We need a low tunnel tug: a battery AGV that follows magnetic tape, drives under a wheeled cart, hooks it and tows it away. It's for assembly plants that now push parts carts by hand. The carts weigh up to 500 kg loaded, stay on their own wheels and need up to 319 N at the hook. Each has a catch plate for a 30 mm pin, underside 300 mm above the floor, between side beams 400 mm apart; the beams reach from 240 mm up to the plate. The tug has to run in between them without scraping. We plan on 300 a year.

Keep it under 1.6 m long and 160 kg. It travels one way only, at 40 m/min or better with a full cart, round tape bends down to 1.2 m radius. Floors are indoor, dry, swept and level, with the odd 5 mm step, so leave 15 mm clear underneath. It should halt for things in its way. An emergency stop or a touch at the front must cut the drive and stop tug and full cart within 0.8 m. Electrics are 24 V, drawing no more than 480 W at full pull, and it should last six hours on mixed duty, which averages about 130 W. One person must be able to change the batteries from the side without lifting them, and push the tug away if it dies.

We have laser cutting, press brakes, a router, welding, turning, milling, printing and paint in house. Our regular suppliers do castings, forgings, mouldings, extrusions, gears, springs, rubber, circuit boards and grinding.

The designer's answer:

**What the cart asks of the tug**

The cart keeps its weight on its own wheels, so the tug carries nothing and only pulls: 319 N at about 300 mm height. That pull tips the tug backwards, tries to heel it in bends, and must come from tyres on a light machine. At 40 m/min it also has to be stopped.

The beams and the catch plate set the section. I make the body 360 wide and the deck 280 high. Two 50 mm rollers at the tail bring the width to 392, so at the tail a beam meets a roller before it meets paint. With the pin down, the highest screw heads reach 283, which leaves 17 mm under the plate.

**Everything in one line**

The height forbids stacking. A 100 mm rear wheel under a 171 mm battery already takes 271 mm, and the tail plate's underside is at 242. So the parts follow each other: controls in a low nose, pin at 495 from the front, drive at 700, battery bay from 1,040 to 1,256, rear axle at 1,335. The length comes to 1,410.

**Steering without a steering motor**

A single steered wheel needs a steering motor and its gearing. Two driven wheels fixed in the body need neither, but the tail then swings out as the body turns about them. I put the two driven wheels on a unit that swivels ±90° under the deck and steers by their speed difference. The fixed rear axle makes the tail follow. A 1.2 m bend needs asin(635/1,200) = 32° of steer.

Two gearmotors in line with the wheels don't fit: each is 147 long with its brake, and 2 × (147 + 40) = 374 mm exceeds the 354 between the walls. They stand before and behind the axle instead, each with a 06B chain from 15 to 30 teeth. The unit sweeps a 179 mm radius through open side arches. The pin's frame ends 181 mm from the swivel, just clear of it.

**Pull, speed and brakes**

Each 200 W motor gives 0.64 N m. Through 15:1 and 2:1 at 85% that is 16 N m at a 150 mm wheel, or 427 N for the pair. At 3,000 rpm the wheels turn at 100 rpm, 47 m/min. The chain sees 16 N m / 45.6 mm = 351 N. Each hub runs on two 6204 bearings on a fixed C45 axle.

A spring-applied 0.4 N m brake on each motor holds 2 × 0.4 × 30 / 0.075 = 320 N at the floor. Tug and cart carry ½ × 644 kg × (0.785 m/s)² = 198 J, so they stop in 0.62 m with no help from rolling drag.

The laser scanner in the nose sees 3 m ahead and brakes early, but it sits 186 mm up, so it can miss a foot, and it acts through the drivers, outside the safety chain. So a safety scanner hangs under the nose plate, looks out 70 mm above the floor and cuts the drive through the safety relay. Its field has to cover 0.62 m of braking, 0.785 m/s × 0.3 s = 0.24 m for scanner, relay and brakes to act, 0.1 m of measuring error and 0.2 m for the toes ahead of an ankle. That makes 1.16 m, and I set it to 1.2 m ahead of the bumper.

**Keeping the tyres on the floor**

A coil spring in the hollow swivel shaft presses the unit down: 10.7 N/mm × 47 mm = 502 N, plus 241 N of its own weight, makes 743 N. The shaft slides 10 down and 16 up in two bushes 90 apart. A rock pin under the axle lets both tyres follow the floor.

For grip I take the pull sideways at the pin, with no help from the beams. Side force reaches the drive (1,335 − 495) / (1,335 − 700) = 1.32 times. At 44° the pull alone then needs 372 N, and I estimate 415 N with the tug's own drag. Clean floor at 0.8 gives 594 N. Where the floor starts to drop, the bushes carry 3.7 times the pull and rub at about 0.12: F = 0.8 × (743 − 0.12 × 3.7 × F) gives 438 N. In a 5 mm dip the spring has lost 53 N, and 407 N remain. Two switches that look at a flat on the shaft tell the controller when steer passes 44°; there it cuts the pull to 230 N.

**Standing upright in a 360 mm body**

The support wheels go as far apart as the walls allow: castors at ±105, rear wheels at ±157.5. They right the body with 188 N × 0.105 + 482 N × 0.1575 = 96 N m. I estimate the heeling moment at 80 N m. That margin needs weight over the widest track, so two 6 kg steel blocks hang inside the tail panel. Backwards there is less to fear: the pull takes about 319 N × 0.3 m / 1.05 m = 91 N off the castors, which leaves 97 N on them.

**A pin that can be blocked**

If the cart stands slightly off, the pin meets solid plate. A crank that pushed it up directly could press with 10 N m / 28 mm = 357 N or more. So two springs lift the pin with 51 to 103 N against 16 N of weight, and the crank's roller only presses it down. Against the springs that takes at most 87 N × 28 mm = 2.4 N m of the gearmotor's 10. The 30 mm hardened pin runs in bushes 94 apart. Pulled at its very tip it bends with 319 N × 71 mm, or 8.5 MPa.

**Batteries and wiring**

Two 12 V, 40 Ah gel blocks hold 960 Wh against 6 × 130 = 780 Wh. They sit in a tray on six needle rollers. One plunger locks it, and a second catches it at 130 mm. With that pulled and the plug drawn, it rolls on to a trolley.

The stop button, bumper strip, brake-release switches and safety scanner act through a two-channel safety relay on two contactors and the brakes. Power looms run along the left wall and signals along the right. Two flat cables reach the swivelling unit, coiled in a round trough like a clock spring.

**Made from cut sheet**

Three hundred a year doesn't repay press tools or castings for this many flat shapes. The frame is laser-cut S235: 3 mm for the walls, bay floor and tail panel, 6 and 8 mm for the other cross members, the main ones tabbed into the walls, all welded and then painted. Most of its threads are tapped after welding, so that they line up. Covers are 2 and 3 mm sheet with few bends. Round parts are mostly turned, with bearing seats bored in one chucking. Motors, tyres, support wheels, chains, bearings, sensors and controls are bought.

**Assembly and service**

The welded frame first gets weights, wheels and electrical plate. Pin module and drive unit are built on the bench and go in from below. Spring, top plate and lift follow from above, then nose, tail, batteries, deck and lid. With the tug jacked up and the drive hanging, the spring comes out through the deck hatch, as its long bolts let it down gradually. Chains are set through the side arches with the tug on the floor.

For pushing, a cam lifts the drive 15 mm. That takes at most 904 N × 13.5 mm = 12.2 N m of the motor's 18. With no power, a lever on each brake frees its wheel.

**Check against the brief**

- Cart fit: height met, 283 under 300; the raised pin reaches 337. At 392 wide between 400 the rollers have 4 mm a side, the nose 17 and no rollers. The buyer has yet to say how far off the tape carts stand; if the nose can touch a beam, it needs rollers too.
- Length: met, 1,410 of 1,600 mm.
- Mass: met, 144 of 160 kg from the wheel loads (743 + 188 + 482 N). My first budget was 125.
- Pull of 319 N: met by the motors at 427 N. Grip on a clean floor falls to 407 N in a 5 mm dip. That is only 3% over the estimated 394 N of the tightest bend at 32°, and short of the 415 N at 44°: a stronger spring with more weight over it has to be worked out; to be tested. On dust at 0.6 only about 330 N is left there, and the tyres can slip.
- Speed: 47 m/min at rated motor speed for the 40 asked, and 47 / 1.1 = 43 in the tightest bend, where the outer wheel leads; to be tested under full pull.
- Bends: 32° lies inside the full-pull range. The heel margin is 96 to 80 N m on level floor and an estimated 88 to 80 over a 5 mm step. It is gone at the suspension's full 16 mm, so bends belong on level floor. Heavier tail blocks must widen it. To be tested.
- Ground clearance: met, 18 mm where 15 will do, under the screw heads of the chain pans.
- Stopping: 0.62 m plus reaction time, which after the stop button or bumper may last (0.8 − 0.62) / 0.785 = 0.23 s at most; to be tested. The bumper is only 15 mm deep, so whatever it touches is pushed along for that distance. On a straight the safety scanner cuts the drive before that, with 1.2 m of field for an estimated 1.16 m, to be corrected from measured stops; someone must then press reset. It misses things lower than 70 mm, as does the bumper, which ends at 115; whether any lie on the route is an open question to the buyer. Cart wheels that stand ahead of the nose hide what is behind them. The controller picks a field as wide as the cart on open floor, one turned inward in bends, and a 300 mm wide one at no more than 0.3 m/s for running in under a cart. That choice lies outside the safety chain, and it is the main weakness left where people walk. It stays open until a safety controller, not in the model yet, makes the choice. The fields are to be set and tested with the buyer's carts and bends before release.
- 480 W: the pin takes 319 N × 0.785 m/s = 250 W, or 295 W ahead of the 85% gearing. Drag, motor losses and controls must be added up; the battery draw is to be tested.
- Six hours: uses 81% of nominal capacity, tight for gel, whose capacity at 5.4 A the maker must state; to be tested.
- Battery change: met only with a trolley, still to be drawn, and a charged set in a second tray; changing single batteries in the tray still means lifting 13 kg each.
- Pushing by hand: possible with both brake levers turned, but the wheels then drive the motors through 30:1, and the lift needs power. The force on a dead tug is to be tested; if one person can't manage it, the lift needs a hand crank.
- 300 a year: the processes suit it, but the hours per tug aren't worked out yet.
- Pin springs: their hooks bend at 51.5 N × 9.1 mm / 0.573 mm³ = 818 MPa; life to be tested.

design.py (build123d, millimetres) builds the pieces and their assembly, and ends with product, the parts list, where each made piece names the folder of its shop programs. Part 1 of 5:

FILE: design.py
"""Tunnel tug AGV, 500 kg class. z is up from the floor, y runs rearward from the bumper's face."""
import math

from build123d import *

# ---- Stock
SHEET, WALL, PLATE, HEAVY = 2, 3, 6, 8
FIT = 0.2  # play round tabs and beside folded flanges

# ---- Body
LENGTH, WIDTH = 1410, 360
HALF = WIDTH / 2
INNER = HALF - WALL
SILL_Z = 25
SHELF_Z, TAIL_Z, LID_Z, DECK_Z = 155, 250, 273, 280
BEAM_Z = DECK_Z - WALL - PLATE  # underside of the members that carry the deck
SHELF_Y, PANEL_Y, CREASE_Y, HINGE_Y, DECK_Y, DECK_END = 15, 95, 144, 321, 340, 1040
SLOPE, SLOPE_L = 24, 55  # the lid's sloping strip
CHIN = (150, SILL_Z)  # where the side wall's front edge reaches the sill
ARCH_W, ARCH_Z = 300, 165  # open side arch at the drive unit, as on tugs of this class: the way to brake levers and chain adjusters
TAB_L = 40

# ---- Nose
BUMPER_H, BUMPER_L = 40, 362
BUMPER_SCREWS, BUMPER_LEAD = [-140, 0, 140], (-110, 7)  # and place and size of the hole for the switch's lead
SHELF_SCREWS = [(-157, 32), (157, 32)]
GAUGE_AT, GAUGE_CUT = (-63, 52), (45, 29)
BEACON_AT = (134, 72)
CARD_AT, CARD = (88, 40), (96, 32)
NOSE_PLATE_Y = (21, 160)
ANTENNA_AT, ANTENNA, ANTENNA_STUD = (195, 155), (40, 10), (12, 12)  # a flat radio antenna outside each wall, within the guide rollers' width
PANEL_Z = (SHELF_Z - SHEET, 248.5)
PANEL_FLANGE, PANEL_GAP, PANEL_SCREWS = 28, 0.5, [(113, 175), (113, 228)]  # shims fill the gap to each wall
BIG_HOLE, SMALL_HOLE = 22.3, 16.2  # IEC 60947-5-1 panel holes
UPPER_ROW, MIDDLE_ROW, LOWER_ROW = 224, 207, 176
COLUMNS = (-132, -91, -56)
STOP_AT, KEY_AT = (COLUMNS[0], 222), (COLUMNS[0], LOWER_ROW)
LAMP_AT, BUZZER_AT = (COLUMNS[1], UPPER_ROW), (COLUMNS[2], UPPER_ROW)
BUTTONS_AT = [(COLUMNS[1], LOWER_ROW), (COLUMNS[2], LOWER_ROW), (59, MIDDLE_ROW)]  # start, halt, reset
MODE_AT = (95, MIDDLE_ROW)
ROUTES_AT = [(44.5 + 20.2 * k, LOWER_ROW) for k in range(4)]
SCANNER_W, SCANNER_Z, SCANNER_Y, SCANNER_BACK = 68, (186, 243), 60, 125
SCANNER_SCREWS = [(-22, 215), (22, 215)]
SCANNER_FEET = [(-22, 146), (22, 146)]
SAFETY_AT, SAFETY_CASE, SAFETY_L, SAFETY_PITCH = (6, 82), (80, 80, 59), 95, 92  # the safety scanner hangs under the nose plate, beside the gauge, and looks out 70 over the floor
SAFETY_BACK = SAFETY_AT[1] + SAFETY_CASE[1] / 2
SAFETY_SCREWS = [(SAFETY_AT[0] + s * SAFETY_PITCH / 2, SAFETY_AT[1]) for s in (-1, 1)]
DISPLAY_X, DISPLAY, DISPLAY_CUT, DISPLAY_PITCH = -36, (130, 38), (109, 27), (120, 28)
STRIP_MID = 26  # of display and legend plate, down the slope from the crease
LEGEND_X, LEGEND = 73.5, (85, 42)
STRIP_X = [LEGEND_X + 20 * (k - 1.5) for k in range(4)]
LID_SCREWS = [(-167, 168), (167, 168)]
WINDOW_AT, WINDOW, WINDOW_PITCH, WELL = (-46, 204), (70, 60), (92, 42), 15
BREAKER_AT, BREAKER_NOSE = (-39, 214), (36, 45)
BREAKER_Z, BREAKER_DEEP = LID_Z - SHEET - WELL - 0.5, 44  # its shoulders, and from there to the rail's face (DIN 43880)
DIN_RAIL, DIN_RAIL_PITCH, DIN_RAIL_T = (60, 35, 7.5), 48, 1  # EN 60715 TH 35-7.5
DIN_RAIL_Z = BREAKER_Z - BREAKER_DEEP - DIN_RAIL[2]
DIN_RAIL_SCREWS = [(BREAKER_AT[0] + s * DIN_RAIL_PITCH / 2, BREAKER_AT[1]) for s in (-1, 1)]
HINGE_X, HINGE_L, HINGE_W, HINGE_PITCH, HINGE_HOLE_Y, LEAF, KNUCKLE_Z = 103, 48, 36, 34, 9.5, 1.5, 2.6
LID_OPENS = 125  # well past its balance
STAY_X, STAY_R, STAY_W, STAY_STOP = 172, 90, 16, 10  # the lid's stays: their plane, and radius, width and angle at the stop screw
STAY_SCREW = (HINGE_Y - STAY_R * math.cos(math.radians(STAY_STOP)), LID_Z + KNUCKLE_Z - STAY_R * math.sin(math.radians(STAY_STOP)))

# ---- Deck
HATCH_Y, HATCH, HATCH_GAP = 770, (160, 410), 1
HATCH_SCREW_X, HATCH_PITCH = 71, 178
LEDGE_X, LEDGE_T, LEDGE_EAR = (74, 100), 4, 9
DECK_SCREWS = [(139, 547), (139, 895), (117, 987), (128, 987)]  # and their mirror images
BEAM_SCREW = (104, 495)  # right of the pin only
PIN_BEAM_Y = (432, 562)
RAIL_X = (127, 106)  # inner edge, and at the rear screws
SINK_HOLE, SINK_D = 4.8, 9  # for ISO 10642 M4

# ---- Battery bay and tail
BAY_Y = (DECK_END, 1256)
TRAY_GAP, TRAY_Z, TRAY_RIM, TRAY_TOP = 1.5, 51, 100, 240  # the covers over the batteries' terminal bolts pass 8 under the tail plate
TRAY_X, TRAY_OUT = (WALL - HALF, INNER - WALL), 130  # between its ends; and how far it rolls, with its weight still behind the last roller
TRAY_Y = (BAY_Y[0] + BAY_Y[1]) / 2
TRAY_W = BAY_Y[1] - BAY_Y[0] - 2 * TRAY_GAP
TRAY_RAIL, TRAY_RAIL_Z, TRAY_RAIL_X = (340, 18), TRAY_Z + TRAY_RIM + 1, (-150, 0, 150)  # over each rim, against tipping
LOCK_AT, CATCH_AT, PLUNGER_TRAVEL, PLUNGER_THREAD = (-150, TRAY_Z + 81), (-95, TRAY_Z + 61), 8, 26  # index plungers: one locks the tray, the other ends its way out
HAND_WINDOW, HANDLE_WINDOW = (1275, 112, 1385, 205), (130, 100)  # in the left wall to the plungers, in the right one for the inner handle
HANDLE_Z, HANDLE_PLATE, HANDLE_PITCH, BAIL, BAIL_WIRE, BAIL_LIFT = 190, (84, 50), (56, 34), (108, 56), 8, 6.2
TRAY_ROLLER_X, TRAY_SPACER = (-145, 0, 145), 6
BATTERY = (166, 197, 171)  # 12 V 40 Ah block
PAD, PAD_R = (40, 80, 6), 3
BATTERY_Z = TRAY_Z + SHEET
BATTERY_X = [TRAY_X[0] + PAD[2] + BATTERY[0] / 2, TRAY_X[1] - PAD[2] - BATTERY[0] / 2]
CLAMP_T, CLAMP_ROD_L, CLAMP_RODS = 4, 190, [(sum(BATTERY_X) / 2, TRAY_Y + s * 35) for s in (-1, 1)]  # tie rods that pass down between the batteries
POST, POST_SUNK, POST_H, POST_COVER = (63, 75), 8, 7, (24, 18)  # M6 terminals from a battery's middle, their seat under its top, their height and their covers
LUG_T, LUG_BARREL, LUG_RISE, WASHER_T = 1.5, (8, 20), 4, 1.6  # a cable lug's ring, its barrel's diameter, reach and height over the post; M6 washers
PLUS_Y, MINUS_Y = TRAY_Y - POST[1], TRAY_Y + POST[1]  # both batteries stand with their plus post in front
MAIN_FUSE, MAIN_FUSE_AT, MAIN_FUSE_PITCH = (60, 24, 20), (42, TRAY_Y), 72  # in the link between the batteries
PLUG_AT, PLUG_POLE = (-112, 1214), 13
PLUS_POLE, MINUS_POLE = PLUG_AT[1] - PLUG_POLE, PLUG_AT[1] + PLUG_POLE  # the same in plug and socket
SOCKET_SCREWS, SOCKET_GRIP = [(PLUG_AT[0] + 34, PLUG_AT[1] + s * 20) for s in (-1, 1)], 21.5
FUSE_SCREWS = [(MAIN_FUSE_AT[0], MAIN_FUSE_AT[1] + s * MAIN_FUSE_PITCH / 2) for s in (-1, 1)]
GRID_X, GRID_WINDOWS = 70, [(101, 1156, 170, 1271), (101, 1030, 142, 1139)]
TAIL_SLOT_AT, TAIL_SLOT = (41, 1330), (11, 40)
STRAP_W, STRAP_HEAD, STRAP_TAIL = 48, (264, 1064), (200, 1346, 1400)
STRAP_SCREWS, LIP_SCREW = [(8, 1135 + 90 * k) for k in range(3)], (42, 268)  # they close spare threads in the strap, and in the bridge's right lip
BRIDGE_Y, BRIDGE_W, BRIDGE_FEET, BRIDGE_LIP = 1335, 238, 300, 20
BRIDGE_SCREWS = [(x, 1371) for x in (-79, 42, 79)]
FOOT_SCREWS = [(s * 133, y) for s in (-1, 1) for y in (1352, 1398)]
ROLLERS_AT, ROLLER_D, ROLLER_H, ROLLER_Z = [(-171, 1362), (171, 1362)], 50, 14, 258
TAIL_PANEL_Y, TAIL_PANEL_Z = LENGTH - 5, 45  # its rear face and lower edge

# ---- Support wheels, as far apart as the walls allow, and the weights over the rear ones
CASTOR_X, CASTOR_Y, CASTOR_H, CASTOR_D, CASTOR_TRAIL, CASTOR_PITCH = 105, 255, 100, 75, 30, (51.5, 61.5)
CASTOR_PLATE_Y = (175, 390)
REAR_Y, REAR_D, REAR_HUB, REAR_AXLE_D, REAR_WASHER = 1335, 100, 36, 15, 1.5
REAR_X = INNER - REAR_WASHER - REAR_HUB / 2
WEIGHT, WEIGHT_AT, WEIGHT_PITCH, WEIGHT_THREAD = (170, 150, 30), (86, 163), 120, 16
MARKER_Y, MARKER_X, MARKER_Z, MARKER_SCREWS = 380, 105, 44, [(-60, 355), (60, 355)]
LEAD_X, LEAD_Z, LEAD_HOLE, SCANNER_HOLE = (-MARKER_X, 0, MARKER_X), 73, 12, 16  # grommets for the sensors' leads
READER_HOLES = [s * x for s in (-1, 1) for x in (30, MARKER_X - 15, MARKER_X + 15)]

# ---- Tow pin
PIN_Y, PIN_D, PIN_TOP, PIN_STROKE = 495, 30, 337, 56
FLANGE_D, FLANGE_T, FLANGE_PCD, PIN_BOLTS = 74, 10, 62, 70
FLANGE_BODY, FLANGE_L, BUSH_D, BUSH_L, WIPER = 52, 120, 34, 20, (38, 4)  # seats for two ISO 3547 bushes 30 x 34 x 20
BUSH_SEATS = (-WIPER[1] - 1 - BUSH_L, 1 - FLANGE_L)  # their lower ends under the flange's face
THROW = PIN_STROKE / 2
FOLLOWER_D, FOLLOWER_W = 19, 12  # NATR6 track roller
CRANK_Z, CRANK_T, CRANK_R, CRANK_Y = 116, 12, 13, -48
BLOCK, BLOCK_Y, PIN_FOOT = (80, 52, 16), -34, 20
BLOCK_Z = CRANK_Z + THROW - FOLLOWER_D / 2 - BLOCK[2]
GUIDE_Z, POST_Z, SPRING_X = BLOCK_Z + BLOCK[2] / 2, 254.5, 62
CHEEK_X, PIN_FRAME_Y, PIN_FRAME_Z = 49, (-55, 24), 52
PIN_PLATE, OVERRUN = (114, 120), 0.5
GUIDE_SLOTS = (8 + 2 * FIT, 11)  # the left one keeps the block from turning, the right one is only a passage
SWITCH_Y, SWITCH_GAP, SWITCH_LAP, SWITCH_SET = -22, 1, 2, 4  # two switches tell that the pin is really up or down; slots set the point
SWITCH_Z = (BLOCK_Z + BLOCK[2] - SWITCH_LAP, BLOCK_Z - PIN_STROKE + SWITCH_LAP)
MOTOR_NOTCH = (36, 382)  # half width and front edge of the notches in which the pin's gear motor stands
HOOK = 4.9  # from a shoulder screw's axis to the middle of the wire that hangs on it
# Each spring is close-wound; with its initial tension it pulls with 25 N on the raised pin and 52 N on the lowered one; pin and block weigh 16 N
PIN_SPRING = dict(wire=1.8, outer=20, active_coils=38, free_length=105, initial_tension=10, fitted_length=round(POST_Z - GUIDE_Z + 2 * HOOK, 1))

# ---- Drive unit
SWIVEL_Y, SWIVEL, DROOP, BUMP, ROCK = 700, 90, 10, 16, 4.35
WHEEL_D, WHEEL_W, TRACK, RIM_D = 150, 40, 240, 110
AXLE_Z, AXLE_D, JOURNAL, AXLE_END = WHEEL_D / 2, 25, 20, 138
SIDE_X, SIDE = 66, (-44, -53, 143, 53)  # inner face of a drive side, and its outline about the axle
WEB_Y, WEB_Z, WEB_TAB, ROCK_Z, ROCK_D = 24.1, (26, 84), (40, 70), 44, 16  # the rock pin lies under the axle, so that the sleeve can reach far down
SHIM = (ROCK_D, 22, 1)  # DIN 988; chosen from 0.1 to 2 thick to suit the welded fork
CHAIN_PITCH, CHAIN_LINKS, TEETH, CENTRES, CHAIN_X, TOOTH_W = 9.525, 42, (30, 15), 90, 90, 5.3  # ISO 606 06B-1
MOTOR_PITCH, MOTOR_PILOT, MOTOR_PLATE, MOTOR_SINK = 73.5, 34, (92, 96), 13.5  # a 90 mm gearhead, on a plate that slides on the drive side; seat for ISO 10642 M6
MOTOR_HOLES = [(s * MOTOR_PITCH / 2, t * MOTOR_PITCH / 2) for s in (-1, 1) for t in (-1, 1)]
MOTOR_X, MOTOR_SHAFT_L, MOTOR_KEY_AT = SIDE_X - HEAVY, 38, 23
# The plate's clamp screws stand clear of tyre and chain. From a new chain's place it goes 2 in, to close the chain, and a draw screw pulls it 6 out, which takes up 2.9 % of wear
CLAMP_HOLES, TENSION, DRAW_THREAD = [(x, s * 40) for x in (-8, 22) for s in (-1, 1)], (-2, 6), 17
HUB_X, SEAT_X, BEARING_D, BEARING_W, SPACER_L = CHAIN_X + TOOTH_W / 2, 98, 47, 14, 8  # 6204 bearings
CLIP_X = SEAT_X + 2 * BEARING_W + SPACER_L
SPIGOT_D, HUB_NECK, HUB_PCD = 40, 78, 64
KEEPER, KEEPER_DEEP, KEEPER_HOLES = (42, 19), 3, [(-12, -20), (12, -20)]
GUARD_SCREWS, PAN_SCREWS, TAPE_SCREWS, TAPE_Z, TAPE_TOP, EDGE_THREAD = [99, 132], [-20, 99], [-12, 16], 28, 120, 10
CASE, CASE_GAP = (-55, 141), 2.5  # ends of the case that guard and pan make round a chain, and its gap to the wheel
SHAFT_D, SHAFT_BORE, NECK_D, FOOT_FLATS, FOOT_TOP, NECK_FLAT = 50, 38, 45, 40, 87, 21
ROCK_BUSH_D, BUSH_GRIP, EDGE = 22, 0.045, 0.5  # bushes come oversize for an H7 seat
SHAFT_Z, AXLE_HOLE = ROCK_Z - 16, 29  # the axle passes through the shaft, and meets the rim of its hole at full rock
SPRING_Z, DISC_Z, SHAFT_TOP = 96, 234, 246
DISC_D, DISC_T, LUG = 100, 5.5, (16, 66)
DRIVE_PLATE_Y, DRIVE_PLATE_Z = (SWIVEL_Y - 105, SWIVEL_Y + 265), 182
DRIVE_TOP = DRIVE_PLATE_Z + PLATE
SLEEVE_D, SLEEVE_BORE, SLEEVE_Z, SLEEVE_FLANGE, SLEEVE_PCD, DRY_BUSH_L, SLEEVE_WIPER = 68, 55, (106, DISC_Z - DROOP), (100, 14), 85, 20, (58, 5)
DRY_BUSH_Z = (SLEEVE_Z[0] + SLEEVE_WIPER[1] + 2, SLEEVE_Z[1] - 1 - DRY_BUSH_L)
# Two switches in the sleeve look at a flat on the shaft: both see it within 4 degrees of straight ahead, one alone up to 44 degrees to its side.
# They stand under the drive plate, so that the flat stays between the two bushes from full droop to full bump
HOME_Z, HOME_ANGLE, HOME_FLAT, HOME_LEAD_R = DRIVE_PLATE_Z - 11, 20, 22, 76
HOME_FLAT_Z = (HOME_Z - BUMP - 4, HOME_Z + DROOP + 4)
HOME_LEADS = [(s * HOME_LEAD_R * math.sin(math.radians(HOME_ANGLE)), -HOME_LEAD_R * math.cos(math.radians(HOME_ANGLE))) for s in (-1, 1)]
PILLAR_D, TOP_PLATE_Z = 16, SHAFT_TOP + BUMP
PILLARS = [(s * 58, y) for s in (-1, 1) for y in (-56, (LUG[0] + PILLAR_D) / 2)]
THRUST = (17, 30, 9)  # 51103
CAP_D, CAP_T = 37, 4
CAP_Z = TOP_PLATE_Z - THRUST[2] - CAP_T
DRIVE_SPRING = dict(wire=5, outer=36, active_coils=20, free_length=200, fitted_length=CAP_Z - SPRING_Z)
LIFT, CAM_THROW, CAM_D, CAM_T, CAM_Y = 15, 13.5, 44, 13, 51
CAM_Z = DISC_Z + LIFT - CAM_THROW - FOLLOWER_D / 2
LIFT_Y, LIFT_T, LIFT_W, LIFT_FEET = 70, 5, 90, [(-30, 138), (30, 138)]
WORM_HOLES, WORM_SHAFT = [(x, y) for x in (-25, 25) for y in (-17, 17)], 14  # of the gear motors of lift and pin
KEY_W, KEYWAY_TOP = 5, WORM_SHAFT / 2 + 2.3  # DIN 6885
# The loom is two flat cables, one to each gear motor. They stand on edge in a round trough and lie clockwise round the sleeve, like a clock's spring
LOOM_TRAY_Z, LOOM_RIMS, LOOM_RIM_H, LOOM_RIM_ARC = AXLE_Z + SIDE[3] + SHEET, (45, 96), (12, 20), 150  # radii and heights of the trough's hub and rims, and each rim's arc
LOOM, LOOM_GUIDE = (12, 5), 44  # a cable's width and thickness; length of the rim's tail, which leads it out of the trough
LOOM_IN, LOOM_OUT = LOOM_RIMS[0] + LOOM[1], LOOM_RIMS[1] - LOOM[1] / 2  # radii at which the pair leaves its plug, and each cable the trough
LOOM_SOCKET_AT, LOOM_SOCKET_D, LOOM_SOCKET_FLAT, MOTOR_SOCKET_AT = (-54, 44), 28, 13, (-38, CENTRES + 22)  # in the drive plate, and on the rear motor
LOOM_START = math.degrees(math.atan2(LOOM_SOCKET_AT[1], LOOM_SOCKET_AT[0]) - math.acos(LOOM_IN / math.hypot(*LOOM_SOCKET_AT)))
LOOM_EXIT = math.degrees(math.atan2(MOTOR_SOCKET_AT[1], MOTOR_SOCKET_AT[0]) + math.acos(LOOM_OUT / math.hypot(*MOTOR_SOCKET_AT)))
LOOM_AIM, LOOM_WRAPS = LOOM_START - 90, [LOOM_START - LOOM_EXIT + 360 * turns for turns in (2.5, 2)]  # the plug's hood points along the spiral; degrees to the front and to the rear motor

# ---- Electrics
TRAY_PLATE_AT, TRAY_PLATE, TRAY_PLATE_PITCH, SPACER_H = (0, 285), (340, 214), (324, 190), 8
MOUNT_Z = CASTOR_H + HEAVY + SPACER_H + SHEET
CONTACTOR = (44, 44, 56), 56
UNITS = {  # middle on the electrical plate, case, distance between the screws in its ears
    "Controller-1": ((85, 48), (116, 84, 70), 128),
    "Safety relay-1": ((-100, -12), (100, 30, 70), 112),
    "Contactor-1": ((-132, -54), *CONTACTOR),
    "Contactor-2": ((-62, -54), *CONTACTOR),
    "Fuse holder-1": ((-108, -92), (56, 24, 24), 68),
    "Driver fuses-1": ((10, -12), (56, 24, 24), 68),
    "Terminal block-1": ((40, -50), (100, 32, 30), 112),
    "Radio-1": ((130, -22), (56, 30, 24), 68),
    "Alarm-1": ((116, -90), (44, 24, 40), 56),
}
EAR_T, TERMINALS = 3, {"Controller-1": 18, "Safety relay-1": 8, "Contactor-1": 2, "Contactor-2": 2, "Terminal block-1": 12}
BOARD_AT, BOARD, BOARD_PITCH, STANDOFF = (-75, 52), (130, 84, 1.6), (60, 74), 10
PLUG_ROW = 35
BOARD_PLUGS = {"stop": (-47, -PLUG_ROW), "safe": (-28, -PLUG_ROW), "supply": (44, -PLUG_ROW), "brakes": (-44, PLUG_ROW), "lift": (-16, PLUG_ROW), "pin": (13, PLUG_ROW), "control": (38, PLUG_ROW)}
DRIVER_X, DRIVER_Y, DRIVER, DRIVER_PITCH = 90, SWIVEL_Y + 197, (98, 72, 34), 110
SADDLE, SADDLE_Y = (32, 30, 10), (SWIVEL_Y - 115, SWIVEL_Y + 115)  # opening and width of the wire saddles, and where they stand
GROMMET_D, BAY_GROMMET = 25, (-155, 244)

RIGHT, LEFT, REAR, FRONT, UP, DOWN = (1, 0, 0), (-1, 0, 0), (0, 1, 0), (0, -1, 0), (0, 0, 1), (0, 0, -1)
ON, UNDER = (Align.CENTER, Align.CENTER, Align.MIN), (Align.CENTER, Align.CENTER, Align.MAX)


# ======== Features that many pieces share

def facing(point, z=UP, x=None):
    """A place whose z axis points that way."""
    return Plane(point, x_dir=x or (REAR if abs(z[0]) == 1 else RIGHT), z_dir=z).location


def grid(pitch, about=(0, 0)):
    return [(about[0] + s * pitch[0] / 2, about[1] + t * pitch[1] / 2) for s in (-1, 1) for t in (-1, 1)]


def ring(pcd, count=4, start=45):
    return [(pcd / 2 * math.cos(a), pcd / 2 * math.sin(a)) for a in (math.radians(start + 360 * k / count) for k in range(count))]


def both(points):
    return [(s * x, y) for s in (-1, 1) for x, y in points]


def behind(y0, points):
    """The points as seen from an origin at y0."""
    return [(x, y - y0) for x, y in points]


def area(x0, y0, x1, y1, radius=0, mode=Mode.ADD):
    """A rectangle between two corners."""
    with Locations(((x0 + x1) / 2, (y0 + y1) / 2)):
        if radius:
            RectangleRounded(abs(x1 - x0), abs(y1 - y0), radius, mode=mode)
        else:
            Rectangle(abs(x1 - x0), abs(y1 - y0), mode=mode)


def block(x0, y0, z0, x1, y1, z1, mode=Mode.ADD):
    """A box between two corners."""
    with Locations(((x0 + x1) / 2, (y0 + y1) / 2, (z0 + z1) / 2)):
        Box(abs(x1 - x0), abs(y1 - y0), abs(z1 - z0), mode=mode)


def rod(d, z0, z1, mode=Mode.ADD):
    with Locations((0, 0, (z0 + z1) / 2)):
        Cylinder(d / 2, abs(z1 - z0), mode=mode)


def circles(points, d):
    with Locations(*points):
        Circle(d / 2, mode=Mode.SUBTRACT)


def keyed_circle(d, flat):
    """A circle with a flat toward -x."""
    with BuildSketch(mode=Mode.PRIVATE) as outline:
        Circle(d / 2)
        area(-d, -d, -flat, d, mode=Mode.SUBTRACT)
    return outline.sketch


def holes(places, d, depth):
    with Locations(*places):
        Hole(d / 2, depth)


def tapped(places, d, depth):
    """Blind threads: the tap's diameter, and the core hole that runs on under it to the drill's point."""
    core, deep = round(d - PITCH[d], 1), depth + 3 * PITCH[d]
    with Locations(*places):
        Cylinder(d / 2, depth, align=UNDER, mode=Mode.SUBTRACT)
        Cylinder(core / 2, deep, align=UNDER, mode=Mode.SUBTRACT)
        with Locations((0, 0, -deep)):
            Cone(0, core / 2, 0.3 * core, align=UNDER, mode=Mode.SUBTRACT)


def countersinks(places, t=WALL):
    with Locations(*places):
        CounterSinkHole(SINK_HOLE / 2, SINK_D / 2, t, 90)


def folded(outside, t, radius=None):
    """The section of a folded sheet: the metal lies t deep to the right of the line through these corners."""
    radius, line = radius or t, [Vector(p) for p in outside]
    ways = [(b - a).normalized() for a, b in zip(line, line[1:])]
    normals = [Vector(w.Y, -w.X) for w in ways]
    other = [p + (a + b) * (t / (1 + a.dot(b))) for p, a, b in zip(line, normals[:1] + normals, normals + normals[-1:])]
    with BuildSketch(mode=Mode.PRIVATE) as section:
        Polygon(*other, *line[::-1], align=None)
        for p, q, a, b in zip(line[1:], other[1:], ways, ways[1:]):
            for corner, r in zip((p, q), (radius + t, radius) if a.cross(b).Z < 0 else (radius, radius + t)):
                fillet(section.vertices().sort_by_distance(corner)[0], r)
    return section.sketch


def turned(outline):
    """The half section of a round piece, from its (diameter, z) corners."""
    with BuildSketch(Plane.XZ, mode=Mode.PRIVATE) as section:
        Polygon(*[(d / 2, z) for d, z in outline], align=None)
    return section.sketch


PITCH = {3: 0.5, 4: 0.7, 5: 0.8, 6: 1, 8: 1.25}
CLEAR = {3: 3.4, 4: 4.5, 5: 5.5, 6: 6.6, 8: 9}
CLINCH_HOLE = {3: 4.2, 4: 5.4, 5: 6.4, 6: 8.7}

# Tabs of the cross members in the side walls: middle along y, underside, length, height.
CASTOR_TABS, DRIVE_TABS = (CASTOR_PLATE_Y[0] + 55, CASTOR_PLATE_Y[1] - 55), (DRIVE_PLATE_Y[0] + 55, DRIVE_PLATE_Y[1] - 55)
BULKHEAD_TAB = 100
TABS = [*[(y, CASTOR_H, TAB_L, HEAVY) for y in CASTOR_TABS], *[(y, DRIVE_PLATE_Z, TAB_L, PLATE) for y in DRIVE_TABS],
        (BAY_Y[0] - PLATE / 2, BULKHEAD_TAB, PLATE, TAB_L), (BAY_Y[1] + PLATE / 2, BULKHEAD_TAB, PLATE, TAB_L)]
WEIGHT_SCREWS = both([(WEIGHT_AT[0] + s * WEIGHT_PITCH / 2, WEIGHT_AT[1]) for s in (-1, 1)])
DOWNHILL = Vector(-math.cos(math.radians(SLOPE)), -math.sin(math.radians(SLOPE)))  # y and z
STRIP = Pos(0, CREASE_Y, LID_Z) * Rot(SLOPE, 0, 0) * Pos(0, -STRIP_MID, 0)  # on the sloping strip, z out of it


def cross_member(y0, y1, tabs=()):
    """A plate from wall to wall, with its tabs."""
    area(-INNER, y0, INNER, y1)
    for y in tabs:
        area(-HALF, y - TAB_L / 2, HALF, y + TAB_L / 2)


# ======== Welded frame

def side_wall(left):
    """x runs along the tug and y upward."""
    crease = Vector(CREASE_Y + SHEET * math.tan(math.radians(SLOPE / 2)), LID_Z - SHEET)
    brow = crease + DOWNHILL * ((PANEL_Y - crease.X) / DOWNHILL.X)
    front, ledge, step, tail = SHELF_Y + SHEET + 0.5, SHELF_Z - SHEET, DECK_Y + 2 * WALL, TAIL_Z - HEAVY
    with BuildPart() as wall:
        with BuildSketch() as flat:
            Polygon(CHIN, (LENGTH, SILL_Z), (LENGTH, tail), (DECK_END, tail), (DECK_END, DECK_Z - WALL), (step, DECK_Z - WALL), (step, LID_Z), (HINGE_Y + 0.5, LID_Z), (HINGE_Y + 0.5, crease.Y),
                    crease, brow, (PANEL_Y, ledge), (front + SHEET, ledge), (front, ledge - SHEET), (front, SHELF_Z - BUMPER_H), align=None)
            for corner, radius in ((CHIN, 40), ((LENGTH, SILL_Z), 20), (crease, 10)):
                fillet(flat.vertices().sort_by_distance(corner)[0], radius)
            area(SWIVEL_Y - ARCH_W / 2, 0, SWIVEL_Y + ARCH_W / 2, ARCH_Z, 25, Mode.SUBTRACT)
            for y, z, long, high in TABS:
                area(y - long / 2 - FIT / 2, z - FIT / 2, y + long / 2 + FIT / 2, z + high + FIT / 2, mode=Mode.SUBTRACT)
            if left:  # the battery tray passes here
                area(BAY_Y[0], TRAY_Z - 6, BAY_Y[1], DECK_Z + WALL, 3, Mode.SUBTRACT)
                area(*HAND_WINDOW, 10, Mode.SUBTRACT)
            else:
                with Locations((TRAY_Y, HANDLE_Z - 18)):
                    RectangleRounded(*HANDLE_WINDOW, 10, mode=Mode.SUBTRACT)
            circles([ANTENNA_AT], ANTENNA_STUD[0] + 0.5)
            circles([(REAR_Y, REAR_D / 2)], REAR_AXLE_D + 0.3)
            circles([STAY_SCREW], CLINCH_HOLE[5])
        extrude(amount=WALL)
        countersinks([facing((y, z, 0), DOWN) if left else facing((y, z, WALL)) for y, z in PANEL_SCREWS])
    return wall.part


def make_left_wall():
    return side_wall(True)


def make_right_wall():
    return side_wall(False)


def make_nose_plate():
    with BuildPart() as plate:
        with BuildSketch():
            cross_member(*NOSE_PLATE_Y)
            with Locations(GAUGE_AT):
                RectangleRounded(GAUGE_CUT[0] + 6, GAUGE_CUT[1] + 8, 3, mode=Mode.SUBTRACT)
            circles([BEACON_AT], 34)
            circles(SHELF_SCREWS, 6)
            circles(SCANNER_FEET, 4)
            circles(SAFETY_SCREWS, 4)
        extrude(amount=PLATE)
    return plate.part


CASTOR_BOLTS = [p for s in (-1, 1) for p in grid(CASTOR_PITCH, (s * CASTOR_X, 0))]
MOUNT_SCREWS = grid(TRAY_PLATE_PITCH, TRAY_PLATE_AT)


def make_castor_plate():  # about the castors' line
    with BuildPart() as plate:
        with BuildSketch():
            cross_member(CASTOR_PLATE_Y[0] - CASTOR_Y, CASTOR_PLATE_Y[1] - CASTOR_Y, [y - CASTOR_Y for y in CASTOR_TABS])
            area(-40, -45, 40, 75, 12, Mode.SUBTRACT)
            area(-MOTOR_NOTCH[0], MOTOR_NOTCH[1] - CASTOR_Y, MOTOR_NOTCH[0], PIN_Y - CASTOR_Y, 4, Mode.SUBTRACT)
            circles(CASTOR_BOLTS, 8)
            circles(behind(CASTOR_Y, MOUNT_SCREWS + MARKER_SCREWS), 5)
        extrude(amount=HEAVY)
    return plate.part


HINGE_SCREWS = both([(HINGE_X + s * HINGE_PITCH / 2, HINGE_HOLE_Y) for s in (-1, 1)])


def make_hinge_bar():  # about the hinge line
    with BuildPart() as bar:
        with BuildSketch():
            cross_member(0.5, DECK_Y - HINGE_Y - 0.5)
            circles(HINGE_SCREWS, 5)
        extrude(amount=PLATE)
    return bar.part


def make_lid_lug():  # about its screw
    with BuildPart() as lug:
        with BuildSketch() as flat:
            area(-13, -15, INNER - LID_SCREWS[1][0], 15)
            fillet(flat.vertices().group_by(Axis.X)[0], 8)
            circles([(0, 0)], 6)
        extrude(amount=PLATE)
    return lug.part


BEAM_SCREWS = behind(PIN_Y, [*both(DECK_SCREWS[:1]), BEAM_SCREW])


def make_pin_beam():  # about the pin
    with BuildPart() as beam:
        with BuildSketch():
            cross_member(PIN_BEAM_Y[0] - PIN_Y, PIN_BEAM_Y[1] - PIN_Y)
            circles([(0, 0)], FLANGE_D + 0.4)
            circles(grid((PIN_BOLTS, PIN_BOLTS)), CLEAR[8])
            circles(BEAM_SCREWS, 4)
        extrude(amount=PLATE)
    return beam.part


RAIL_SCREWS = [(x - INNER, y - PIN_BEAM_Y[1]) for x, y in DECK_SCREWS[1:]]


def make_deck_rail():  # about its front corner at the wall
    end, (narrow, wide), rear = BAY_Y[0] - PLATE - PIN_BEAM_Y[1], [x - INNER for x in RAIL_X], RAIL_SCREWS[1][1]
    with BuildPart() as rail:
        with BuildSketch():
            Polygon((0, 0), (0, end), (wide, end), (wide, rear - 12), (narrow, rear - 31), (narrow, 0), align=None)
            circles(RAIL_SCREWS, 4)
        extrude(amount=PLATE)
    return rail.part


DRIVER_SCREWS = both([(DRIVER_X, DRIVER_Y - SWIVEL_Y + s * DRIVER_PITCH / 2) for s in (-1, 1)])


def make_drive_plate():  # about the swivel
    with BuildPart() as plate:
        with BuildSketch():
            cross_member(DRIVE_PLATE_Y[0] - SWIVEL_Y, DRIVE_PLATE_Y[1] - SWIVEL_Y, [y - SWIVEL_Y for y in DRIVE_TABS])
            circles([(0, 0)], SLEEVE_D + 0.3)
            circles(ring(SLEEVE_PCD) + LIFT_FEET, 6)
            circles(PILLARS, CLEAR[8])
            circles(DRIVER_SCREWS, 4)
            circles(HOME_LEADS, LEAD_HOLE)
            with Locations(Location(LOOM_SOCKET_AT, LOOM_AIM)):
                add(keyed_circle(LOOM_SOCKET_D + 0.3, LOOM_SOCKET_FLAT + 0.15), mode=Mode.SUBTRACT)
            area(-36, 165, 36, 245, 12, Mode.SUBTRACT)  # air to the drivers
        extrude(amount=PLATE)
    return plate.part


FLOOR_Z = SILL_Z + 2
TRAY_ROLLERS = [(x, TRAY_Z - FOLLOWER_D / 2) for x in TRAY_ROLLER_X]
TRAY_RAIL_SCREWS = [(x, TRAY_RAIL_Z + TRAY_RAIL[1] / 2) for x in TRAY_RAIL_X]


def bulkhead(top, windows, openings, d):
    """y is the height over the floor."""
    with BuildPart() as plate:
        with BuildSketch():
            cross_member(SILL_Z, top, [BULKHEAD_TAB + TAB_L / 2])
            for side in windows:
                area(side * 25, 85, side * 130, 175, 15, Mode.SUBTRACT)
            circles(TRAY_ROLLERS, 6)
            circles(TRAY_RAIL_SCREWS, 4)
            circles(openings, d)
        extrude(amount=PLATE)
    return plate.part


def make_front_bulkhead():
    return bulkhead(BEAM_Z, (-1, 1), [BAY_GROMMET], GROMMET_D)


def make_rear_bulkhead():
    return bulkhead(TAIL_Z - HEAVY, (1,), [LOCK_AT, CATCH_AT], 16)


def make_bay_floor():
    with BuildPart() as floor:
        with BuildSketch():
            Rectangle(2 * INNER, BAY_Y[1] - BAY_Y[0])
            circles(grid((240, 120)), 10)  # drains
        extrude(amount=WALL)
    return floor.part


def make_tail_panel():
    with BuildPart() as panel:
        with BuildSketch():
            cross_member(0, TAIL_Z - HEAVY - TAIL_PANEL_Z)
            circles(behind(TAIL_PANEL_Z, WEIGHT_SCREWS), CLEAR[8])
        extrude(amount=WALL)
    return panel.part


def make_tail_plate():  # about the rear edge of the bay; its grid reaches over the right battery
    front = BAY_Y[0] - BAY_Y[1]
    with BuildPart() as plate:
        with BuildSketch():
            area(-HALF, 0, HALF, LENGTH - BAY_Y[1])
            area(GRID_X, front, HALF, 0)
            for x0, y0, x1, y1 in GRID_WINDOWS:
                area(x0, y0 - BAY_Y[1], x1, y1 - BAY_Y[1], 5, Mode.SUBTRACT)
            with Locations(*behind(BAY_Y[1], both([TAIL_SLOT_AT]))):
                RectangleRounded(*TAIL_SLOT, 4, mode=Mode.SUBTRACT)
            circles(behind(BAY_Y[1], FOOT_SCREWS), 6)
            circles(behind(BAY_Y[1], ROLLERS_AT), 8)
        extrude(amount=HEAVY)
    return plate.part


def make_centre_strap():  # about the front edge of the bay
    with BuildPart() as strap:
        with BuildSketch():
            area(-STRAP_HEAD[0] / 2, -PLATE, STRAP_HEAD[0] / 2, STRAP_HEAD[1] - DECK_END)
            area(-STRAP_W / 2, 0, STRAP_W / 2, STRAP_TAIL[1] - DECK_END)
            area(-STRAP_TAIL[0] / 2, STRAP_TAIL[1] - DECK_END, STRAP_TAIL[0] / 2, STRAP_TAIL[2] - DECK_END, 4)
            circles(behind(DECK_END, BRIDGE_SCREWS), 5)
            circles(behind(DECK_END, STRAP_SCREWS), 4)
        extrude(amount=PLATE)
    return strap.part


# ======== Rear axle and traction weights

REAR_CLIP_X = HALF + REAR_WASHER  # the shims on both sides of a wall are chosen to suit the welded frame
REAR_AXLE_HALF = [(REAR_AXLE_D, REAR_CLIP_X), (14.3, REAR_CLIP_X), (14.3, REAR_CLIP_X + 1.1), (REAR_AXLE_D, REAR_CLIP_X + 1.1), (REAR_AXLE_D, REAR_CLIP_X + 3), (REAR_AXLE_D - 2, REAR_CLIP_X + 4), (0, REAR_CLIP_X + 4)]
AXLE_TUBE = (18, 1, 2 * REAR_X - REAR_HUB - 0.5)  # diameter, wall, length


def make_rear_axle():  # bright bar h9; grooves for DIN 471 rings
    with BuildPart() as axle:
        revolve(turned([(d, -z) for d, z in REAR_AXLE_HALF[::-1]] + REAR_AXLE_HALF), Axis.Z)
    return axle.part


def make_axle_tube():  # keeps the rear wheels apart
    d, wall, length = AXLE_TUBE
    with BuildPart() as spacer:
        rod(d, -length / 2, length / 2)
        rod(d - 2 * wall, -length / 2, length / 2, Mode.SUBTRACT)
    return spacer.part


def make_traction_weight():  # its face at z = 0 lies on the tail panel; over the rear wheels, whose track is the widest, it rights the body against the pull in curves
    with BuildPart() as weight:
        Box(*WEIGHT, align=UNDER)
        tapped(both([(WEIGHT_PITCH / 2, 0)]), 8, WEIGHT_THREAD)
    return weight.part


# ======== Covers

HATCH_SCREWS = both([(HATCH_SCREW_X, k * HATCH_PITCH) for k in (-1, 0, 1)])


def make_deck():  # about its front edge, top face at z = 0
    with BuildPart() as deck:
        with BuildSketch(Plane.YZ):
            add(folded([(0, -20), (0, 0), (DECK_END - DECK_Y, 0)], WALL))
        extrude(amount=INNER - 0.5, both=True)
        with BuildSketch():
            area(-HALF, 2 * WALL, HALF, DECK_END - DECK_Y)
        extrude(amount=-WALL)
        with BuildSketch():
            with Locations((0, HATCH_Y - DECK_Y)):
                RectangleRounded(*HATCH, 5)
            with Locations((0, PIN_Y - DECK_Y)):
                Circle(FLANGE_D / 2 + 0.5)
                with GridLocations(PIN_BOLTS, PIN_BOLTS, 2, 2):
                    Circle(7.5)
        extrude(amount=-WALL, mode=Mode.SUBTRACT)
        countersinks(behind(DECK_Y, [*both(DECK_SCREWS), BEAM_SCREW]))
    return deck.part


def make_hatch():
    with BuildPart() as hatch:
        with BuildSketch():
            RectangleRounded(HATCH[0] - 2 * HATCH_GAP, HATCH[1] - 2 * HATCH_GAP, 4)
        extrude(amount=-WALL)
        countersinks(HATCH_SCREWS)
    return hatch.part


LEDGE_SCREWS = [(0, k * HATCH_PITCH) for k in (-1, 0, 1)]


def make_hatch_ledge():  # about its middle screw
    with BuildPart() as ledge:
        with BuildSketch():
            area(LEDGE_X[0] - HATCH_SCREW_X, -HATCH_PITCH - 16, LEDGE_X[1] - HATCH_SCREW_X, HATCH_PITCH + 16, 3)
            with Locations(*LEDGE_SCREWS):  # between its ears a socket reaches the top plate's bolts
                RectangleRounded(2 * LEDGE_EAR, 2 * LEDGE_EAR, 4)
            circles(LEDGE_SCREWS, 4)
        extrude(amount=LEDGE_T)
    return ledge.part


LID_ORIGIN = Pos(0, CREASE_Y, LID_Z)


def make_lid():  # about the crease, top face at z = 0
    with BuildPart() as lid:
        with BuildSketch(Plane.YZ):
            add(folded([DOWNHILL * SLOPE_L, (0, 0), (HINGE_Y - CREASE_Y - 0.5, 0)], SHEET))
        extrude(amount=HALF, both=True)
        with BuildSketch():
            with Locations(*behind(CREASE_Y, [WINDOW_AT])):
                RectangleRounded(*WINDOW, 2)
        extrude(amount=-SHEET, mode=Mode.SUBTRACT)
        holes(behind(CREASE_Y, grid(WINDOW_PITCH, WINDOW_AT)), CLEAR[5], SHEET)
        holes(behind(CREASE_Y, LID_SCREWS), 7, SHEET)
        with BuildSketch(Plane(LID_ORIGIN.inverse() * STRIP)):
            with Locations((DISPLAY_X, 0)):
                RectangleRounded(*DISPLAY_CUT, 1)
            with Locations(*grid(DISPLAY_PITCH, (DISPLAY_X, 0))):
                Circle(CLINCH_HOLE[3] / 2)
            with Locations(*[(x, 0) for x in STRIP_X]):
                Circle(SMALL_HOLE / 2)
        extrude(amount=-SHEET, mode=Mode.SUBTRACT)
    return lid.part


def make_lid_stay():  # about the hinge line, x rearward; its hook meets an M5 screw in the wall when the lid stands open
    outer, under, face = STAY_R - 6, -KNUCKLE_Z - SHEET, 2.5
    with BuildPart() as stay:
        with BuildSketch():
            Circle(outer)
            Circle(outer - STAY_W, mode=Mode.SUBTRACT)
            area(STAY_W / 2 - outer, under - STAY_W, -10, 0, 3)  # the rib that is welded under the lid
            area(-STAY_R, under, STAY_R, STAY_R, mode=Mode.SUBTRACT)
            with Locations(Rot(0, 0, 180 + STAY_STOP + LID_OPENS)):
                area(0, face + STAY_W, STAY_R, STAY_R, mode=Mode.SUBTRACT)
                area(outer - STAY_W, face, STAY_R + 7, face + STAY_W, 2)
        extrude(amount=WALL / 2, both=True)
    return stay.part


def make_breaker_well():  # about the lid's window, its feet at z = 0
    leg, foot, inside = WINDOW[0] / 2, WINDOW_PITCH[0] / 2 + 10, WELL - SHEET
    x, y = BREAKER_AT[0] - WINDOW_AT[0], BREAKER_AT[1] - WINDOW_AT[1]
    with BuildPart() as well:
        with BuildSketch(Plane.XZ):
            add(folded([(-foot, 0), (SHEET - leg, 0), (SHEET - leg, -inside), (leg - SHEET, -inside), (leg - SHEET, 0), (foot, 0)], SHEET))
        extrude(amount=WINDOW[1] / 2 + 22, both=True)
        with BuildSketch(Plane.XY.offset(-inside)):
            with Locations((x, y)):
                Rectangle(BREAKER_NOSE[0] + FIT, BREAKER_NOSE[1] + FIT)
        extrude(amount=-SHEET, mode=Mode.SUBTRACT)
        holes(grid(WINDOW_PITCH), CLEAR[5], SHEET)
    return well.part


def make_breaker_strap():  # about the lid's window; its lips lie under the well's feet at z = 0, and its floor carries the breaker's rail
    side, lip, floor = WINDOW_PITCH[0] / 2 + 13, WINDOW_PITCH[0] / 2 - 8, DIN_RAIL_Z - LID_Z + SHEET
    with BuildPart() as strap:
        with BuildSketch(Plane.XZ):
            add(folded([(lip, 0), (side, 0), (side, floor), (-side, floor), (-side, 0), (-lip, 0)], SHEET))
        extrude(amount=WINDOW[1] / 2, both=True)
        holes(grid(WINDOW_PITCH), CLINCH_HOLE[5], SHEET)
        holes([(x - WINDOW_AT[0], y - WINDOW_AT[1], floor) for x, y in DIN_RAIL_SCREWS], CLINCH_HOLE[4], SHEET)
    return strap.part


def make_legend_plate():
    with BuildPart() as plate:
        with BuildSketch():
            RectangleRounded(*LEGEND, 1)
            circles([(x - LEGEND_X, 0) for x in STRIP_X], SMALL_HOLE)
        extrude(amount=1)
    return plate.part


def make_front_panel():  # its face on y = 0, its foot on z = 0
    foot, high, side = PANEL_Z[0], PANEL_Z[1] - PANEL_Z[0], INNER - PANEL_GAP
    with BuildPart() as panel:
        with BuildSketch():
            add(folded([(side, PANEL_FLANGE), (side, 0), (-side, 0), (-side, PANEL_FLANGE)], SHEET))
        extrude(amount=high)
        with BuildSketch(Plane.XZ):
            with Locations(*behind(foot, [STOP_AT, KEY_AT, LAMP_AT, BUZZER_AT, *BUTTONS_AT])):
                Circle(BIG_HOLE / 2)
            with Locations(*behind(foot, [MODE_AT, *ROUTES_AT])):
                Circle(SMALL_HOLE / 2)
            area(-SCANNER_W / 2 - 0.5, SCANNER_Z[0] - foot - 1, SCANNER_W / 2 + 0.5, high + 10, 1)
        extrude(amount=-SHEET, mode=Mode.SUBTRACT)
        holes([facing((s * side, y - PANEL_Y, z - foot), RIGHT) for s in (-1, 1) for y, z in PANEL_SCREWS], CLINCH_HOLE[4], SHEET)
    return panel.part


def make_shelf():  # about its front edge, top face at z = 0
    with BuildPart() as shelf:
        with BuildSketch(Plane.YZ):
            add(folded([(0, -BUMPER_H), (0, 0), (PANEL_Y - SHELF_Y - FIT, 0)], SHEET))
        extrude(amount=HALF, both=True)
        with BuildSketch():
            with Locations(*behind(SHELF_Y, [GAUGE_AT])):
                Rectangle(*GAUGE_CUT)
        extrude(amount=-SHEET, mode=Mode.SUBTRACT)
        holes(behind(SHELF_Y, SHELF_SCREWS), CLEAR[6], SHEET)
        holes(behind(SHELF_Y, [BEACON_AT]), SMALL_HOLE, SHEET)
        holes([facing((x, 0, -BUMPER_H / 2), FRONT) for x in BUMPER_SCREWS], CLEAR[4], SHEET)
        holes([facing((BUMPER_LEAD[0], 0, -BUMPER_H / 2), FRONT)], BUMPER_LEAD[1], SHEET)
    return shelf.part


def make_card_cover():
    with BuildPart() as cover:
        with BuildSketch():
            RectangleRounded(*CARD, 8)
        extrude(amount=SHEET)
    return cover.part


STRIP_SECTION, CONTACT_STRIP = (24, 4), (16, 4)  # height and thickness


def bumper_section():
    """x from the back toward the rear, y upward: a slot for the clamp strip, and a chamber for the contact strip."""
    with BuildSketch(mode=Mode.PRIVATE) as section:
        area(-SHELF_Y, -BUMPER_H / 2, 0, BUMPER_H / 2)
        fillet(section.vertices().group_by(Axis.X)[0], 6)
        area(-2 - STRIP_SECTION[1], -STRIP_SECTION[0] / 2 - FIT, -2, STRIP_SECTION[0] / 2 + FIT, mode=Mode.SUBTRACT)
        area(-7, -4, 0, 4, mode=Mode.SUBTRACT)
        area(2 - SHELF_Y, -CONTACT_STRIP[0] / 2 - 6, 2.2 + CONTACT_STRIP[1] - SHELF_Y, CONTACT_STRIP[0] / 2 + 6, 2, Mode.SUBTRACT)
    return section.sketch


def make_bumper():
    with BuildPart() as bumper:
        with BuildSketch(Plane.YZ):
            add(bumper_section())
        extrude(amount=BUMPER_L / 2, both=True)
        holes([facing((BUMPER_LEAD[0], 0, 0), REAR)], BUMPER_LEAD[1], 10)
    return bumper.part


def make_clamp_strip():
    with BuildPart() as strip:
        with BuildSketch():
            RectangleRounded(2 * INNER, STRIP_SECTION[0], 2)
            circles([(x, 0) for x in BUMPER_SCREWS], 4)
            circles([(BUMPER_LEAD[0], 0)], BUMPER_LEAD[1] + 0.5)
        extrude(amount=STRIP_SECTION[1])
    return strip.part


def make_scanner_bracket():  # about its heel
    foot = SHELF_Z - SHEET
    with BuildPart() as bracket:
        with BuildSketch(Plane.YZ):
            add(folded([(32, 0), (0, 0), (0, 232 - foot)], WALL))
        extrude(amount=SCANNER_W / 2 - 2, both=True)
        holes(behind(SCANNER_BACK, SCANNER_FEET), CLEAR[4], WALL)
        holes([facing((x, 0, z - foot), FRONT) for x, z in SCANNER_SCREWS], CLEAR[4], WALL)
        holes([facing((0, 0, SCANNER_Z[0] + 12 - foot), FRONT)], SCANNER_HOLE, WALL)  # for the scanner's leads
    return bracket.part

def make_end_bridge():  # about its front edge, top face at z = 0
    side, foot, low, start = BRIDGE_W / 2, BRIDGE_FEET / 2, TAIL_Z + WALL - DECK_Z, 2 * WALL
    with BuildPart() as bridge:
        with BuildSketch(Plane.XZ.offset(-start)):
            add(folded([(-foot, low), (-side, low), (-side, 0), (side, 0), (side, low), (foot, low)], WALL))
        extrude(amount=BRIDGE_Y + start - LENGTH)
        for x in (STRAP_W / 2 + 1, 9 - side):  # a lip on each side of the strap
            with BuildSketch(Plane.YZ.offset(x)):
                add(folded([(0, -BRIDGE_LIP), (0, 0), (start + 1, 0)], WALL))
            extrude(amount=side - STRAP_W / 2 - 10)
        holes(behind(BRIDGE_Y, BRIDGE_SCREWS), CLEAR[5], WALL)
        holes([(x, y - BRIDGE_Y, low) for x, y in FOOT_SCREWS], CLEAR[6], WALL)
        holes([facing((LIP_SCREW[0], 0, LIP_SCREW[1] - DECK_Z), FRONT)], 4, WALL)
    return bridge.part


ROLLER_BEARING, SEAT_GRIP = (12, 32, 10), 0.015  # 6201, and the grip of an M7 seat on a turning outer ring
ROLLER_BORE = ROLLER_BEARING[1] - SEAT_GRIP
ROLLER_OUTLINE = [(32.6, 0), (ROLLER_D - 2, 0), (ROLLER_D, 1), (ROLLER_D, ROLLER_H - 1), (ROLLER_D - 2, ROLLER_H), (28, ROLLER_H), (28, ROLLER_H - 2), (ROLLER_BORE, ROLLER_H - 2), (ROLLER_BORE, 0.3)]
STUD_RISE = ROLLER_Z + ROLLER_H - 2 - ROLLER_BEARING[2] - TAIL_Z
STUD_TOP = STUD_RISE + ROLLER_BEARING[2]
STUD_OUTLINE = [(8.5, 0), (16, 0), (17, 0.5), (17, STUD_RISE), (12, STUD_RISE), (12, STUD_TOP - 0.4), (11.2, STUD_TOP), (8.5, STUD_TOP)]


def make_guide_roller():
    with BuildPart() as roller:
        revolve(turned(ROLLER_OUTLINE), Axis.Z)
    return roller.part


def make_roller_stud():
    with BuildPart() as stud:
        revolve(turned(STUD_OUTLINE), Axis.Z)
    return stud.part


def make_battery_tray():  # about the middle of the bay, underside at z = 0
    side, pin = TRAY_W / 2, 8
    with BuildPart() as tray:
        with BuildSketch(Plane.YZ.offset(TRAY_X[0])):
            add(folded([(side, TRAY_RIM), (side, 0), (-side, 0), (-side, TRAY_RIM)], SHEET))
        extrude(amount=TRAY_X[1] - TRAY_X[0])
        with BuildSketch(Plane.XZ.offset(-side)):  # for the two plungers
            with Locations((LOCK_AT[0], LOCK_AT[1] - TRAY_Z)):
                SlotOverall(pin + 4, pin + 1, rotation=90)
            with Locations((CATCH_AT[0] + TRAY_OUT / 2 - 1, CATCH_AT[1] - TRAY_Z)):
                SlotOverall(TRAY_OUT + pin + 2, pin + 3)
        extrude(amount=SHEET, mode=Mode.SUBTRACT)
        holes(behind(TRAY_Y, CLAMP_RODS), CLINCH_HOLE[6], SHEET)
    return tray.part


HANDLE_SCREWS = grid(HANDLE_PITCH)


def make_tray_end():  # y up from the tray's underside; above the rims it clears the rails
    side, neck = TRAY_W / 2, TRAY_W / 2 - PLATE
    with BuildPart() as end:
        with BuildSketch() as flat:
            area(-side, 0, side, TRAY_RIM)
            area(-neck, 0, neck, TRAY_TOP - TRAY_Z)
            fillet(flat.vertices().group_by(Axis.Y)[0] + flat.vertices().group_by(Axis.Y)[-1], 2 * SHEET)
            circles(grid(HANDLE_PITCH, (0, HANDLE_Z - TRAY_Z)), CLINCH_HOLE[5])
        extrude(amount=WALL)
    return end.part


def make_tray_rail():  # its face at z = 0; the chamfers lead the tray's rim in
    with BuildPart() as rail:
        with BuildSketch() as flat:
            Rectangle(*TRAY_RAIL)
            chamfer(flat.vertices().group_by(Axis.Y)[0], 6)
        extrude(amount=-PLATE)
        countersinks([(x, 0) for x in TRAY_RAIL_X], PLATE)
    return rail.part


def make_battery_clamp():  # about the middle of the bay; it lies across both batteries and carries the fuse and the socket
    middle, socket_x, arm = CLAMP_RODS[0][0], SOCKET_SCREWS[0][0], 25
    with BuildPart() as clamp:
        with BuildSketch() as flat:
            area(middle - 20, -46, MAIN_FUSE_AT[0] + MAIN_FUSE[1] / 2, 46)
            area(socket_x, arm, middle, 46)
            area(PLUG_AT[0] + 4, arm, socket_x + 16, SOCKET_SCREWS[1][1] - TRAY_Y + 7)
            fillet(flat.vertices(), 3)
            circles(behind(TRAY_Y, CLAMP_RODS), CLEAR[6])
            circles(behind(TRAY_Y, SOCKET_SCREWS + FUSE_SCREWS), 4)
        extrude(amount=CLAMP_T)
    return clamp.part


def make_battery_pad():
    with BuildPart() as pad:
        with BuildSketch():
            RectangleRounded(PAD[0], PAD[1], PAD_R)
        extrude(amount=PAD[2])
    return pad.part


# ======== Tow pin module

PIN_L = PIN_TOP - BLOCK_Z
PIN_OUTLINE = [(0, 0), (PIN_FOOT - 1.03, 0), (PIN_FOOT - 0.03, 0.5), (PIN_FOOT - 0.03, 4.5), (PIN_FOOT - 2, 4.5), (PIN_FOOT - 2, 11.5), (PIN_FOOT - 0.03, 11.5), (PIN_FOOT - 0.03, BLOCK[2]),
               (PIN_D - 2, BLOCK[2]), (PIN_D, BLOCK[2] + 1), (PIN_D, PIN_L - 2.5), (PIN_D - 5, PIN_L), (0, PIN_L)]


def make_tow_pin():  # the groove in its foot takes the set screw
    with BuildPart() as pin:
        revolve(turned(PIN_OUTLINE), Axis.Z)
    return pin.part


FLANGE_OUTLINE = [(WIPER[0], 0), (WIPER[0], -WIPER[1]), (BUSH_D + 1, -WIPER[1]), (BUSH_D, -WIPER[1] - 0.5), (BUSH_D, 0.5 - FLANGE_L), (BUSH_D + 1, -FLANGE_L),
                  (FLANGE_BODY - 1, -FLANGE_L), (FLANGE_BODY, 0.5 - FLANGE_L), (FLANGE_BODY, -FLANGE_T), (FLANGE_D, -FLANGE_T), (FLANGE_D, -0.8), (FLANGE_D - 1.6, 0)]
FLANGE_SINK = (9.5, 5.5)


def make_pin_flange():  # top face at z = 0
    with BuildPart() as flange:
        revolve(turned(FLANGE_OUTLINE), Axis.Z)
        with Locations(*ring(FLANGE_PCD)):
            CounterBoreHole(CLEAR[5] / 2, FLANGE_SINK[0] / 2, FLANGE_SINK[1], FLANGE_T)
    return flange.part


def make_pin_plate():
    with BuildPart() as plate:
        with BuildSketch():
            area(-PIN_PLATE[0] / 2, PIN_FRAME_Y[0] - 8, PIN_PLATE[0] / 2, PIN_FRAME_Y[0] - 8 + PIN_PLATE[1], 5)
            circles([(0, 0)], FLANGE_BODY + 0.3)
            circles(ring(FLANGE_PCD), 5)
            circles(grid((PIN_BOLTS, PIN_BOLTS)), 8)
        extrude(amount=HEAVY)
    return plate.part


def make_pin_frame():  # about the crank's axis, on the pin's line
    (front, back), slot = PIN_FRAME_Y, 8 + 2 * FIT
    with BuildPart() as frame:
        with BuildSketch(Plane.XY.offset(PIN_FRAME_Z - CRANK_Z)):
            add(folded([(CHEEK_X, back), (CHEEK_X, front), (-CHEEK_X, front), (-CHEEK_X, back)], WALL))
        extrude(amount=BEAM_Z - HEAVY - PIN_FRAME_Z)
        for side, width in zip((-1, 1), GUIDE_SLOTS):
            with BuildSketch(Plane.YZ):  # the slot's ends are the pin's stops
                with Locations((0, GUIDE_Z - THROW - CRANK_Z)):
                    SlotOverall(PIN_STROKE + 8 + 2 * OVERRUN, width, rotation=90)
                with Locations((0, POST_Z - CRANK_Z)):
                    Circle(3.1)
            extrude(amount=side * CHEEK_X, mode=Mode.SUBTRACT)
        with BuildSketch(Plane.YZ.offset(CHEEK_X)):
            with Locations(*[(SWITCH_Y, z - CRANK_Z) for z in SWITCH_Z]):
                SlotCenterToCenter(SWITCH_SET, slot, rotation=90)
        extrude(amount=-WALL, mode=Mode.SUBTRACT)
        holes([facing((0, front, 0), FRONT)], 24, WALL)
        holes([facing((x, front, z), FRONT) for z, x in WORM_HOLES], CLEAR[5], WALL)
    return frame.part


GUIDE_THREAD = 13


def make_pin_block():  # about the pin
    with BuildPart() as part:
        with BuildSketch():
            area(-BLOCK[0] / 2, BLOCK_Y, BLOCK[0] / 2, BLOCK_Y + BLOCK[1], 3)
        extrude(amount=BLOCK[2])
        with Locations((0, 0, BLOCK[2])):
            CounterSinkHole(PIN_FOOT / 2, PIN_FOOT / 2 + 0.5, BLOCK[2], 90)
        tapped([facing((s * BLOCK[0] / 2, 0, BLOCK[2] / 2), (s, 0, 0)) for s in (-1, 1)], 6, GUIDE_THREAD)
        holes([facing((0, BLOCK_Y + BLOCK[1], BLOCK[2] / 2), REAR)], 6, BLOCK_Y + BLOCK[1])
    return part.part


def make_pin_crank():  # x points to its roller
    with BuildPart() as crank:
        with BuildSketch():
            with Locations((THROW / 2, 0)):
                SlotCenterToCenter(THROW, 2 * CRANK_R)
            circles([(0, 0)], WORM_SHAFT)
            area(0, -KEY_W / 2, KEYWAY_TOP, KEY_W / 2, mode=Mode.SUBTRACT)
            circles([(THROW, 0)], 6)
        extrude(amount=CRANK_T)
        holes([facing((-CRANK_R, 0, CRANK_T / 2), LEFT)], 4, CRANK_R)
    return crank.part


def make_pin_spring():  # a hook at each end
    wire, mean, length = PIN_SPRING["wire"], PIN_SPRING["outer"] - PIN_SPRING["wire"], PIN_SPRING["fitted_length"]
    with BuildPart() as spring:
        rod(mean + wire, mean - wire / 2, length - mean + wire / 2)
        rod(mean - wire, 0, length, Mode.SUBTRACT)
        for end, way in ((0, 1), (length, -1)):
            with BuildSketch(Plane.XZ):
                with Locations((0, end + way * mean / 2)):
                    Circle(mean / 2)
                    Circle((mean - wire) / 2, mode=Mode.SUBTRACT)
                area(mean / 2 - wire / 2, end + way * mean / 2, mean / 2, end + way * (mean + wire))
            extrude(amount=wire / 2, both=True)
    return spring.part


# ======== Drive unit

def tension_slots(points, width, mode=Mode.SUBTRACT):
    """Slots for what moves with the motor plate, about the axle; the points are given from the motor's axis."""
    with Locations(*[(CENTRES + sum(TENSION) / 2 + x, y) for x, y in points]):
        SlotCenterToCenter(TENSION[1] - TENSION[0], width, mode=mode)
